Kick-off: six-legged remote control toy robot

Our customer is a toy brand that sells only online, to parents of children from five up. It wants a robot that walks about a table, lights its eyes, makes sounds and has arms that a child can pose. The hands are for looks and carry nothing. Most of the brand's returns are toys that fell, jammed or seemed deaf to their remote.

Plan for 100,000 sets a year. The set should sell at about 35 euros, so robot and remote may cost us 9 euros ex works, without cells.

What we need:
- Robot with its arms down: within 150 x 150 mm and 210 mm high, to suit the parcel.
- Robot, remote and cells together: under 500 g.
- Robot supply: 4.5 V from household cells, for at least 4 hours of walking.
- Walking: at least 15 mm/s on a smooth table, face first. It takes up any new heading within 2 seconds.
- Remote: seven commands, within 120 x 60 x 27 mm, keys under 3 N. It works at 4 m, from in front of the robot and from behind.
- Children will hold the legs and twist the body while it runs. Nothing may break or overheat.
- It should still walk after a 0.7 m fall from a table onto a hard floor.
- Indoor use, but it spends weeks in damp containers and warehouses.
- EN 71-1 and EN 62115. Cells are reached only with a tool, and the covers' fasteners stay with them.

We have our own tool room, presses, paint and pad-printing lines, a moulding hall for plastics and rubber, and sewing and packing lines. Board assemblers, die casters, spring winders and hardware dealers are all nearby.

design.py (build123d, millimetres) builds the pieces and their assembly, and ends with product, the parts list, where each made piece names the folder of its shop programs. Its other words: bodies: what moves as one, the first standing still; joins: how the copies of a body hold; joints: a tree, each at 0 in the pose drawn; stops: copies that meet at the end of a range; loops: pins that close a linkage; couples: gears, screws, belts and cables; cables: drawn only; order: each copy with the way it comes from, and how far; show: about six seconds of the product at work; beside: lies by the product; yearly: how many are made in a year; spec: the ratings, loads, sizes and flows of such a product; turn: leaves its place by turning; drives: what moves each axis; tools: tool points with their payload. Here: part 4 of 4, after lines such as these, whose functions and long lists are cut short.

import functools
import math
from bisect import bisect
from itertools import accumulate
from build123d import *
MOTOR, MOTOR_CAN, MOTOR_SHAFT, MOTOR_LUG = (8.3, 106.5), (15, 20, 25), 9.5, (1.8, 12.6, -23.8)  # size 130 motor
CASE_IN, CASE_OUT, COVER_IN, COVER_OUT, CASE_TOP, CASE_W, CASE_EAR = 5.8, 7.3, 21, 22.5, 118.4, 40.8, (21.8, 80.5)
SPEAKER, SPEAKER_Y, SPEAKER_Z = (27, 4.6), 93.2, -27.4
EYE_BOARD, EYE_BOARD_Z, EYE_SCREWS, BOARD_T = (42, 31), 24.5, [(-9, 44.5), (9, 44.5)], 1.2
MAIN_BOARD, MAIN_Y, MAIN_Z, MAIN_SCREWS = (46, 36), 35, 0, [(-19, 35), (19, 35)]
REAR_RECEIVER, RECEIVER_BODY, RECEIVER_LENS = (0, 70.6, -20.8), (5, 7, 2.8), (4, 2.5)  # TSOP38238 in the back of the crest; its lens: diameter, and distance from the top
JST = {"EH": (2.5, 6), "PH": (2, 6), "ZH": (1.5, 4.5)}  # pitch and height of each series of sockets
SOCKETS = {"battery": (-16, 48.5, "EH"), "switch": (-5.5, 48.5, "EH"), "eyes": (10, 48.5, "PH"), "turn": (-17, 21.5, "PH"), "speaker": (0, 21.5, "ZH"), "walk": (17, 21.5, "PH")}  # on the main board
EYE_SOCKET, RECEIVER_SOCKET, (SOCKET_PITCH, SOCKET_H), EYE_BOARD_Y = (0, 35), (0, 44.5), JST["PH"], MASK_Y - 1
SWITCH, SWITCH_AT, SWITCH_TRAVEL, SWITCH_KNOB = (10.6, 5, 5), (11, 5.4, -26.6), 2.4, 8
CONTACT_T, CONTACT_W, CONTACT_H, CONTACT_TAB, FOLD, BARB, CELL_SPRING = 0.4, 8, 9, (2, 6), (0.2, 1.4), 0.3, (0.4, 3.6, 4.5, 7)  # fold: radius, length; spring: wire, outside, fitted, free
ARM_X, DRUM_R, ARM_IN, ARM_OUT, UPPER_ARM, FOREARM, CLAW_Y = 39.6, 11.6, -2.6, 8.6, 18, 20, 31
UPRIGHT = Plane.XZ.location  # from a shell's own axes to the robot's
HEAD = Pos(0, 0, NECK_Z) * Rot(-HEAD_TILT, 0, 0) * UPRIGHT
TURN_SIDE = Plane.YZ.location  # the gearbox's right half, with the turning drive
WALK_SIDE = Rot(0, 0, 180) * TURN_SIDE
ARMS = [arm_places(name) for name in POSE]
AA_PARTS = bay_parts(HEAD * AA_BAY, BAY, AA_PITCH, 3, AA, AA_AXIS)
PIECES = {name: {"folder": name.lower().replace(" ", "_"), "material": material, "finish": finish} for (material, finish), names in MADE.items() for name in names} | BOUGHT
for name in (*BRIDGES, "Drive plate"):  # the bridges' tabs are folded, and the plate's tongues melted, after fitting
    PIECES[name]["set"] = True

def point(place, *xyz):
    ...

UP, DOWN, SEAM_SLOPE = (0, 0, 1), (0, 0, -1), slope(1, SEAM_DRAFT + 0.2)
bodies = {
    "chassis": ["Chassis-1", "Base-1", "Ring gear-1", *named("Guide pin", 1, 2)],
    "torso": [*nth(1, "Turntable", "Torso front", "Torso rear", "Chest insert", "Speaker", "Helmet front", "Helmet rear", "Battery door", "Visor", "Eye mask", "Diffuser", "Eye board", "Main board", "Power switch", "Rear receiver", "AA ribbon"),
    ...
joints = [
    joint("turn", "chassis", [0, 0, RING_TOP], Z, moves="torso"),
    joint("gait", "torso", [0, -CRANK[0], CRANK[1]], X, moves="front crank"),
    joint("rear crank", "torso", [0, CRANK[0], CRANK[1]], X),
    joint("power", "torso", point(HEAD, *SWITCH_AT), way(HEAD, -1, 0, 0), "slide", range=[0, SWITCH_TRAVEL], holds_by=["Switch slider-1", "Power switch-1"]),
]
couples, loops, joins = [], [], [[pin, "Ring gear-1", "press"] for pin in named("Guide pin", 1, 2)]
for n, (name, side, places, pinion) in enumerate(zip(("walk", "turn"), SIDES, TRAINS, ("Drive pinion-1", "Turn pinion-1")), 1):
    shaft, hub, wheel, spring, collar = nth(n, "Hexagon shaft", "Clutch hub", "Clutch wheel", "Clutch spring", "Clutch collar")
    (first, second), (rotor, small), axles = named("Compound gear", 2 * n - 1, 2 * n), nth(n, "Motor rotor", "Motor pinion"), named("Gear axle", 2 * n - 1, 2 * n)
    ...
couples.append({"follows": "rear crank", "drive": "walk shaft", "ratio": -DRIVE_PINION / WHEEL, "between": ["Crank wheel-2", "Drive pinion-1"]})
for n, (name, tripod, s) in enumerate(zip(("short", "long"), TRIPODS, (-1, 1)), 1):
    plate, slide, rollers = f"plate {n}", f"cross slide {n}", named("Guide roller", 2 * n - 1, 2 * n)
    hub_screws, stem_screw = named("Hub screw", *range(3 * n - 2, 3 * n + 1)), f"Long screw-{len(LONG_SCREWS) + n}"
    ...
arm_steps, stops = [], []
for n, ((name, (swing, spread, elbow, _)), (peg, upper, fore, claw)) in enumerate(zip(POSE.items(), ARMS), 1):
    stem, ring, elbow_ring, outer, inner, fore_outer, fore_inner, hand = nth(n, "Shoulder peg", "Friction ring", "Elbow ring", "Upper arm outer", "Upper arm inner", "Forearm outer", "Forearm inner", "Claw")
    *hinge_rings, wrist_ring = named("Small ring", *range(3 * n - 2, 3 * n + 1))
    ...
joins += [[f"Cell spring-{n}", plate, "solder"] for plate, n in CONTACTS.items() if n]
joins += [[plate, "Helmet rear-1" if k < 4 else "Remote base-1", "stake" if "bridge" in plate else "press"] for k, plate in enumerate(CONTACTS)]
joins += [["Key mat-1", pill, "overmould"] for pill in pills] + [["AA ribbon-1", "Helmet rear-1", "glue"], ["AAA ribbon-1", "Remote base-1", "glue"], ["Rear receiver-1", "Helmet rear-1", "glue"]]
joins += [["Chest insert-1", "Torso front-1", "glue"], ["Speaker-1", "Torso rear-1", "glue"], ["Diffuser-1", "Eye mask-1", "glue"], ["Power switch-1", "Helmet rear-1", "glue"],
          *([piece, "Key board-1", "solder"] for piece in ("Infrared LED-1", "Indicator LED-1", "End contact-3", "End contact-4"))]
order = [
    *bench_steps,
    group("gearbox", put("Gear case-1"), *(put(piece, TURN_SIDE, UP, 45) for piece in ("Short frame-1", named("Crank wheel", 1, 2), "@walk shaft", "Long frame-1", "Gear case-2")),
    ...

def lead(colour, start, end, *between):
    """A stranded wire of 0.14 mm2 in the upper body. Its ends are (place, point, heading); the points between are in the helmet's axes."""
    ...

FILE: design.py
def pole(socket, offset):
    x, y, series = SOCKETS[socket]
    pitch, height = JST[series]
    return HEAD, (x + offset * pitch, y, MAIN_Z + BOARD_T + height), UP


def down_the_neck(socket, offset, shift=0.0):
    x, y, _ = pole(socket, offset)[1]
    return (x, y - 4.6, 12), (x + shift / 2, 11, 9.5), (x + shift, 8.2, 2)


# Loops of slack let the leads be plugged in while the helmet stands 50 mm open
def motor_loop(side, k):
    return [(side * x, y, 13 + 0.6 * k) for x, y in ((17.6 + side * k, 27), (19, 41), (23, 45), (27, 41), (25.5, 22))]


def eye_loop(offset):
    return [(x + offset * SOCKET_PITCH, y, z) for x, y, z in ((10, 51, 15), (10.5, 46, 20), (10.5, 23, 20), (7, 18, 17.6), (2.5, 23, 14.6), (0, 31.5, 14.2))]


# Supply: three AA cells, 4.5 V, 1.3 A with a stalled motor, through a 1.5 A resettable fuse on the main board and the slide switch, which cuts everything.
# Walking and turning motor: an H-bridge of four MOSFETs each (4 A), two leads each; the clutches slip at about 0.7 A. Speaker: a voice chip and a push-pull stage, 0.4 A pulsed, two leads.
# Eye board: four leads, for plus, minus, the six LEDs (a transistor, 50 mA) and the infrared signal. Rear receiver: three leads to the eye board, its output in parallel with the front one's.
# No lead crosses a joint.
# Remote: two AAA cells, 3 V, 0.1 A, whose contacts are soldered into the key board.
# Main board and key board each have a controller, flashed through its test pads. Their firmware and the voice chip's music are left out
# Each kind of lead has a JST plug of its own: cells EH of two poles, switch EH of three, speaker ZH of two, motors PH of two, rear receiver PH of three, eyes PH of four.
# At motors, speaker, switch, receiver and contacts the leads are soldered and anchored with hot melt. Plugs and hot melt are left out
tab_tip, lug = (0, CONTACT_H / 2 + CONTACT_TAB[1], CONTACT_T / 2), lambda s: (MOTOR[0] + s * MOTOR_LUG[0], MOTOR[1] + MOTOR_LUG[1], CASE_IN + MOTOR_LUG[2])
cables = [
    lead("red", pole("battery", -0.5), (AA_PARTS[3][1], tab_tip, (0, -1, 0)), (-21.5, 48.5, 11.6), (-26.8, 48.5, 6)),
    lead("black", pole("battery", 0.5), (AA_PARTS[3][0], tab_tip, (0, -1, 0)), (-12, 44.5, 11.6), (18, 28, 11), (26, 20, 6)),
    *(lead(colour, pole("eyes", k - 1.5), (HEAD, (EYE_SOCKET[0] + (k - 1.5) * SOCKET_PITCH, EYE_SOCKET[1], EYE_BOARD_Z - BOARD_T - SOCKET_H), UP), *eye_loop(k - 1.5)) for k, colour in enumerate(("red", "black", "white", "blue"))),
]

for k, colour in zip((-1, 0, 1), ("red", "black", "white")):  # the rear receiver's pins 3, 2 and 1: supply, ground, output
    socket, leg = (RECEIVER_SOCKET[0] + k * SOCKET_PITCH, RECEIVER_SOCKET[1], EYE_BOARD_Z - BOARD_T - SOCKET_H), (1.8 * k, RECEIVER_LENS[1] - RECEIVER_BODY[1] - 2, RECEIVER_BODY[2] - 0.8)
    loop = [(x + k * SOCKET_PITCH, y, z) for x, y, z in ((-1, 48, 12.5), (-8, 56, 12), (-18, 58, 7), (-20, 60, -1), (-11, 62, -4), (-2, 64, -7), (0, 64.2, -13))]
    cables.append(lead(colour, (HEAD, socket, DOWN), (HEAD * Pos(*REAR_RECEIVER), leg, DOWN), *loop))
for s, colour in ((-1, "red"), (1, "black")):
    cables += [
        lead(colour, pole("walk", s / 2), (WALK_SIDE, lug(s), (0, -1, 0)), *motor_loop(1, s), (19.5, 11, 10.5 + 1.5 * s)),
        lead(colour, pole("turn", s / 2), (TURN_SIDE, lug(s), (1, -0.3, 0)), *motor_loop(-1, s), *down_the_neck("turn", s / 2, -1)[1:]),
        lead("red", pole("switch", (s - 1) / 2), (HEAD * Pos(*SWITCH_AT), (1.5 * (s - 1), 0, SWITCH[2] + 2.5), DOWN), (-6 + s, 43.6, 12.6), (5 + s, 20, 12.6), (8 + s, 11, 9.5), (9 + s, 8.2, 2), (9.5 + 1.5 * s, 8, -10)),
        lead("yellow", pole("speaker", s / 2), (UPRIGHT * Pos(0, SPEAKER_Y, SPEAKER_Z), (-5 + 1.5 * s, 9, 2.5), (0, -1, -0.5)), *down_the_neck("speaker", s / 2, -4), (-6 + s, 8.2, -11), (-6 + s, 2.5, -20)),
    ]

product = {
    "name": "Six-legged remote control toy robot",
    "yearly": 100000,
    "pieces": PIECES,
    "bodies": bodies,
    "joins": joins,
    "joints": joints,
    "loops": loops,
    "couples": couples,
    "stops": stops,
    "drives": [  # rated: at 0.5 A; peak: where the clutch slips; speed: at the 0.3 A of walking on a level floor
        {"joint": "gait", "by": ["Motor-1", "Motor rotor-1"], "rated": 0.066, "peak": 0.09, "speed": 720},
        {"joint": "turn", "by": ["Motor-2", "Motor rotor-2"], "rated": 0.15, "peak": 0.32, "speed": 215},
    ],
    "tools": [{"on": f"Claw-{n}", "at": point(arm[3], 0, -CLAW_Y, 0), "payload_kg": 0} for n, arm in enumerate(ARMS, 1)],  # the claws are fixed shapes and carry nothing
    "cables": cables,
    "order": order,
    "beside": ["Remote base-1"],
    "show": [
        {"light": True, "seconds": 0.4},
        {"move": {"gait": 720, "turn": 0}, "seconds": 1.8, "steady": True},
        {"move": {"left spread": 25, "left shoulder": 70, "left elbow": -40, "left wrist": 90, "right elbow": -40}, "seconds": 1},
        {"move": {"gait": 720, "turn": 60}, "seconds": 1},
        {"move": {"gait": 1440, "turn": 60}, "seconds": 1.8, "steady": True},
    ],
    "spec": {"size": [None, None, 190], "grams": 425, "volts": 4.5},
}
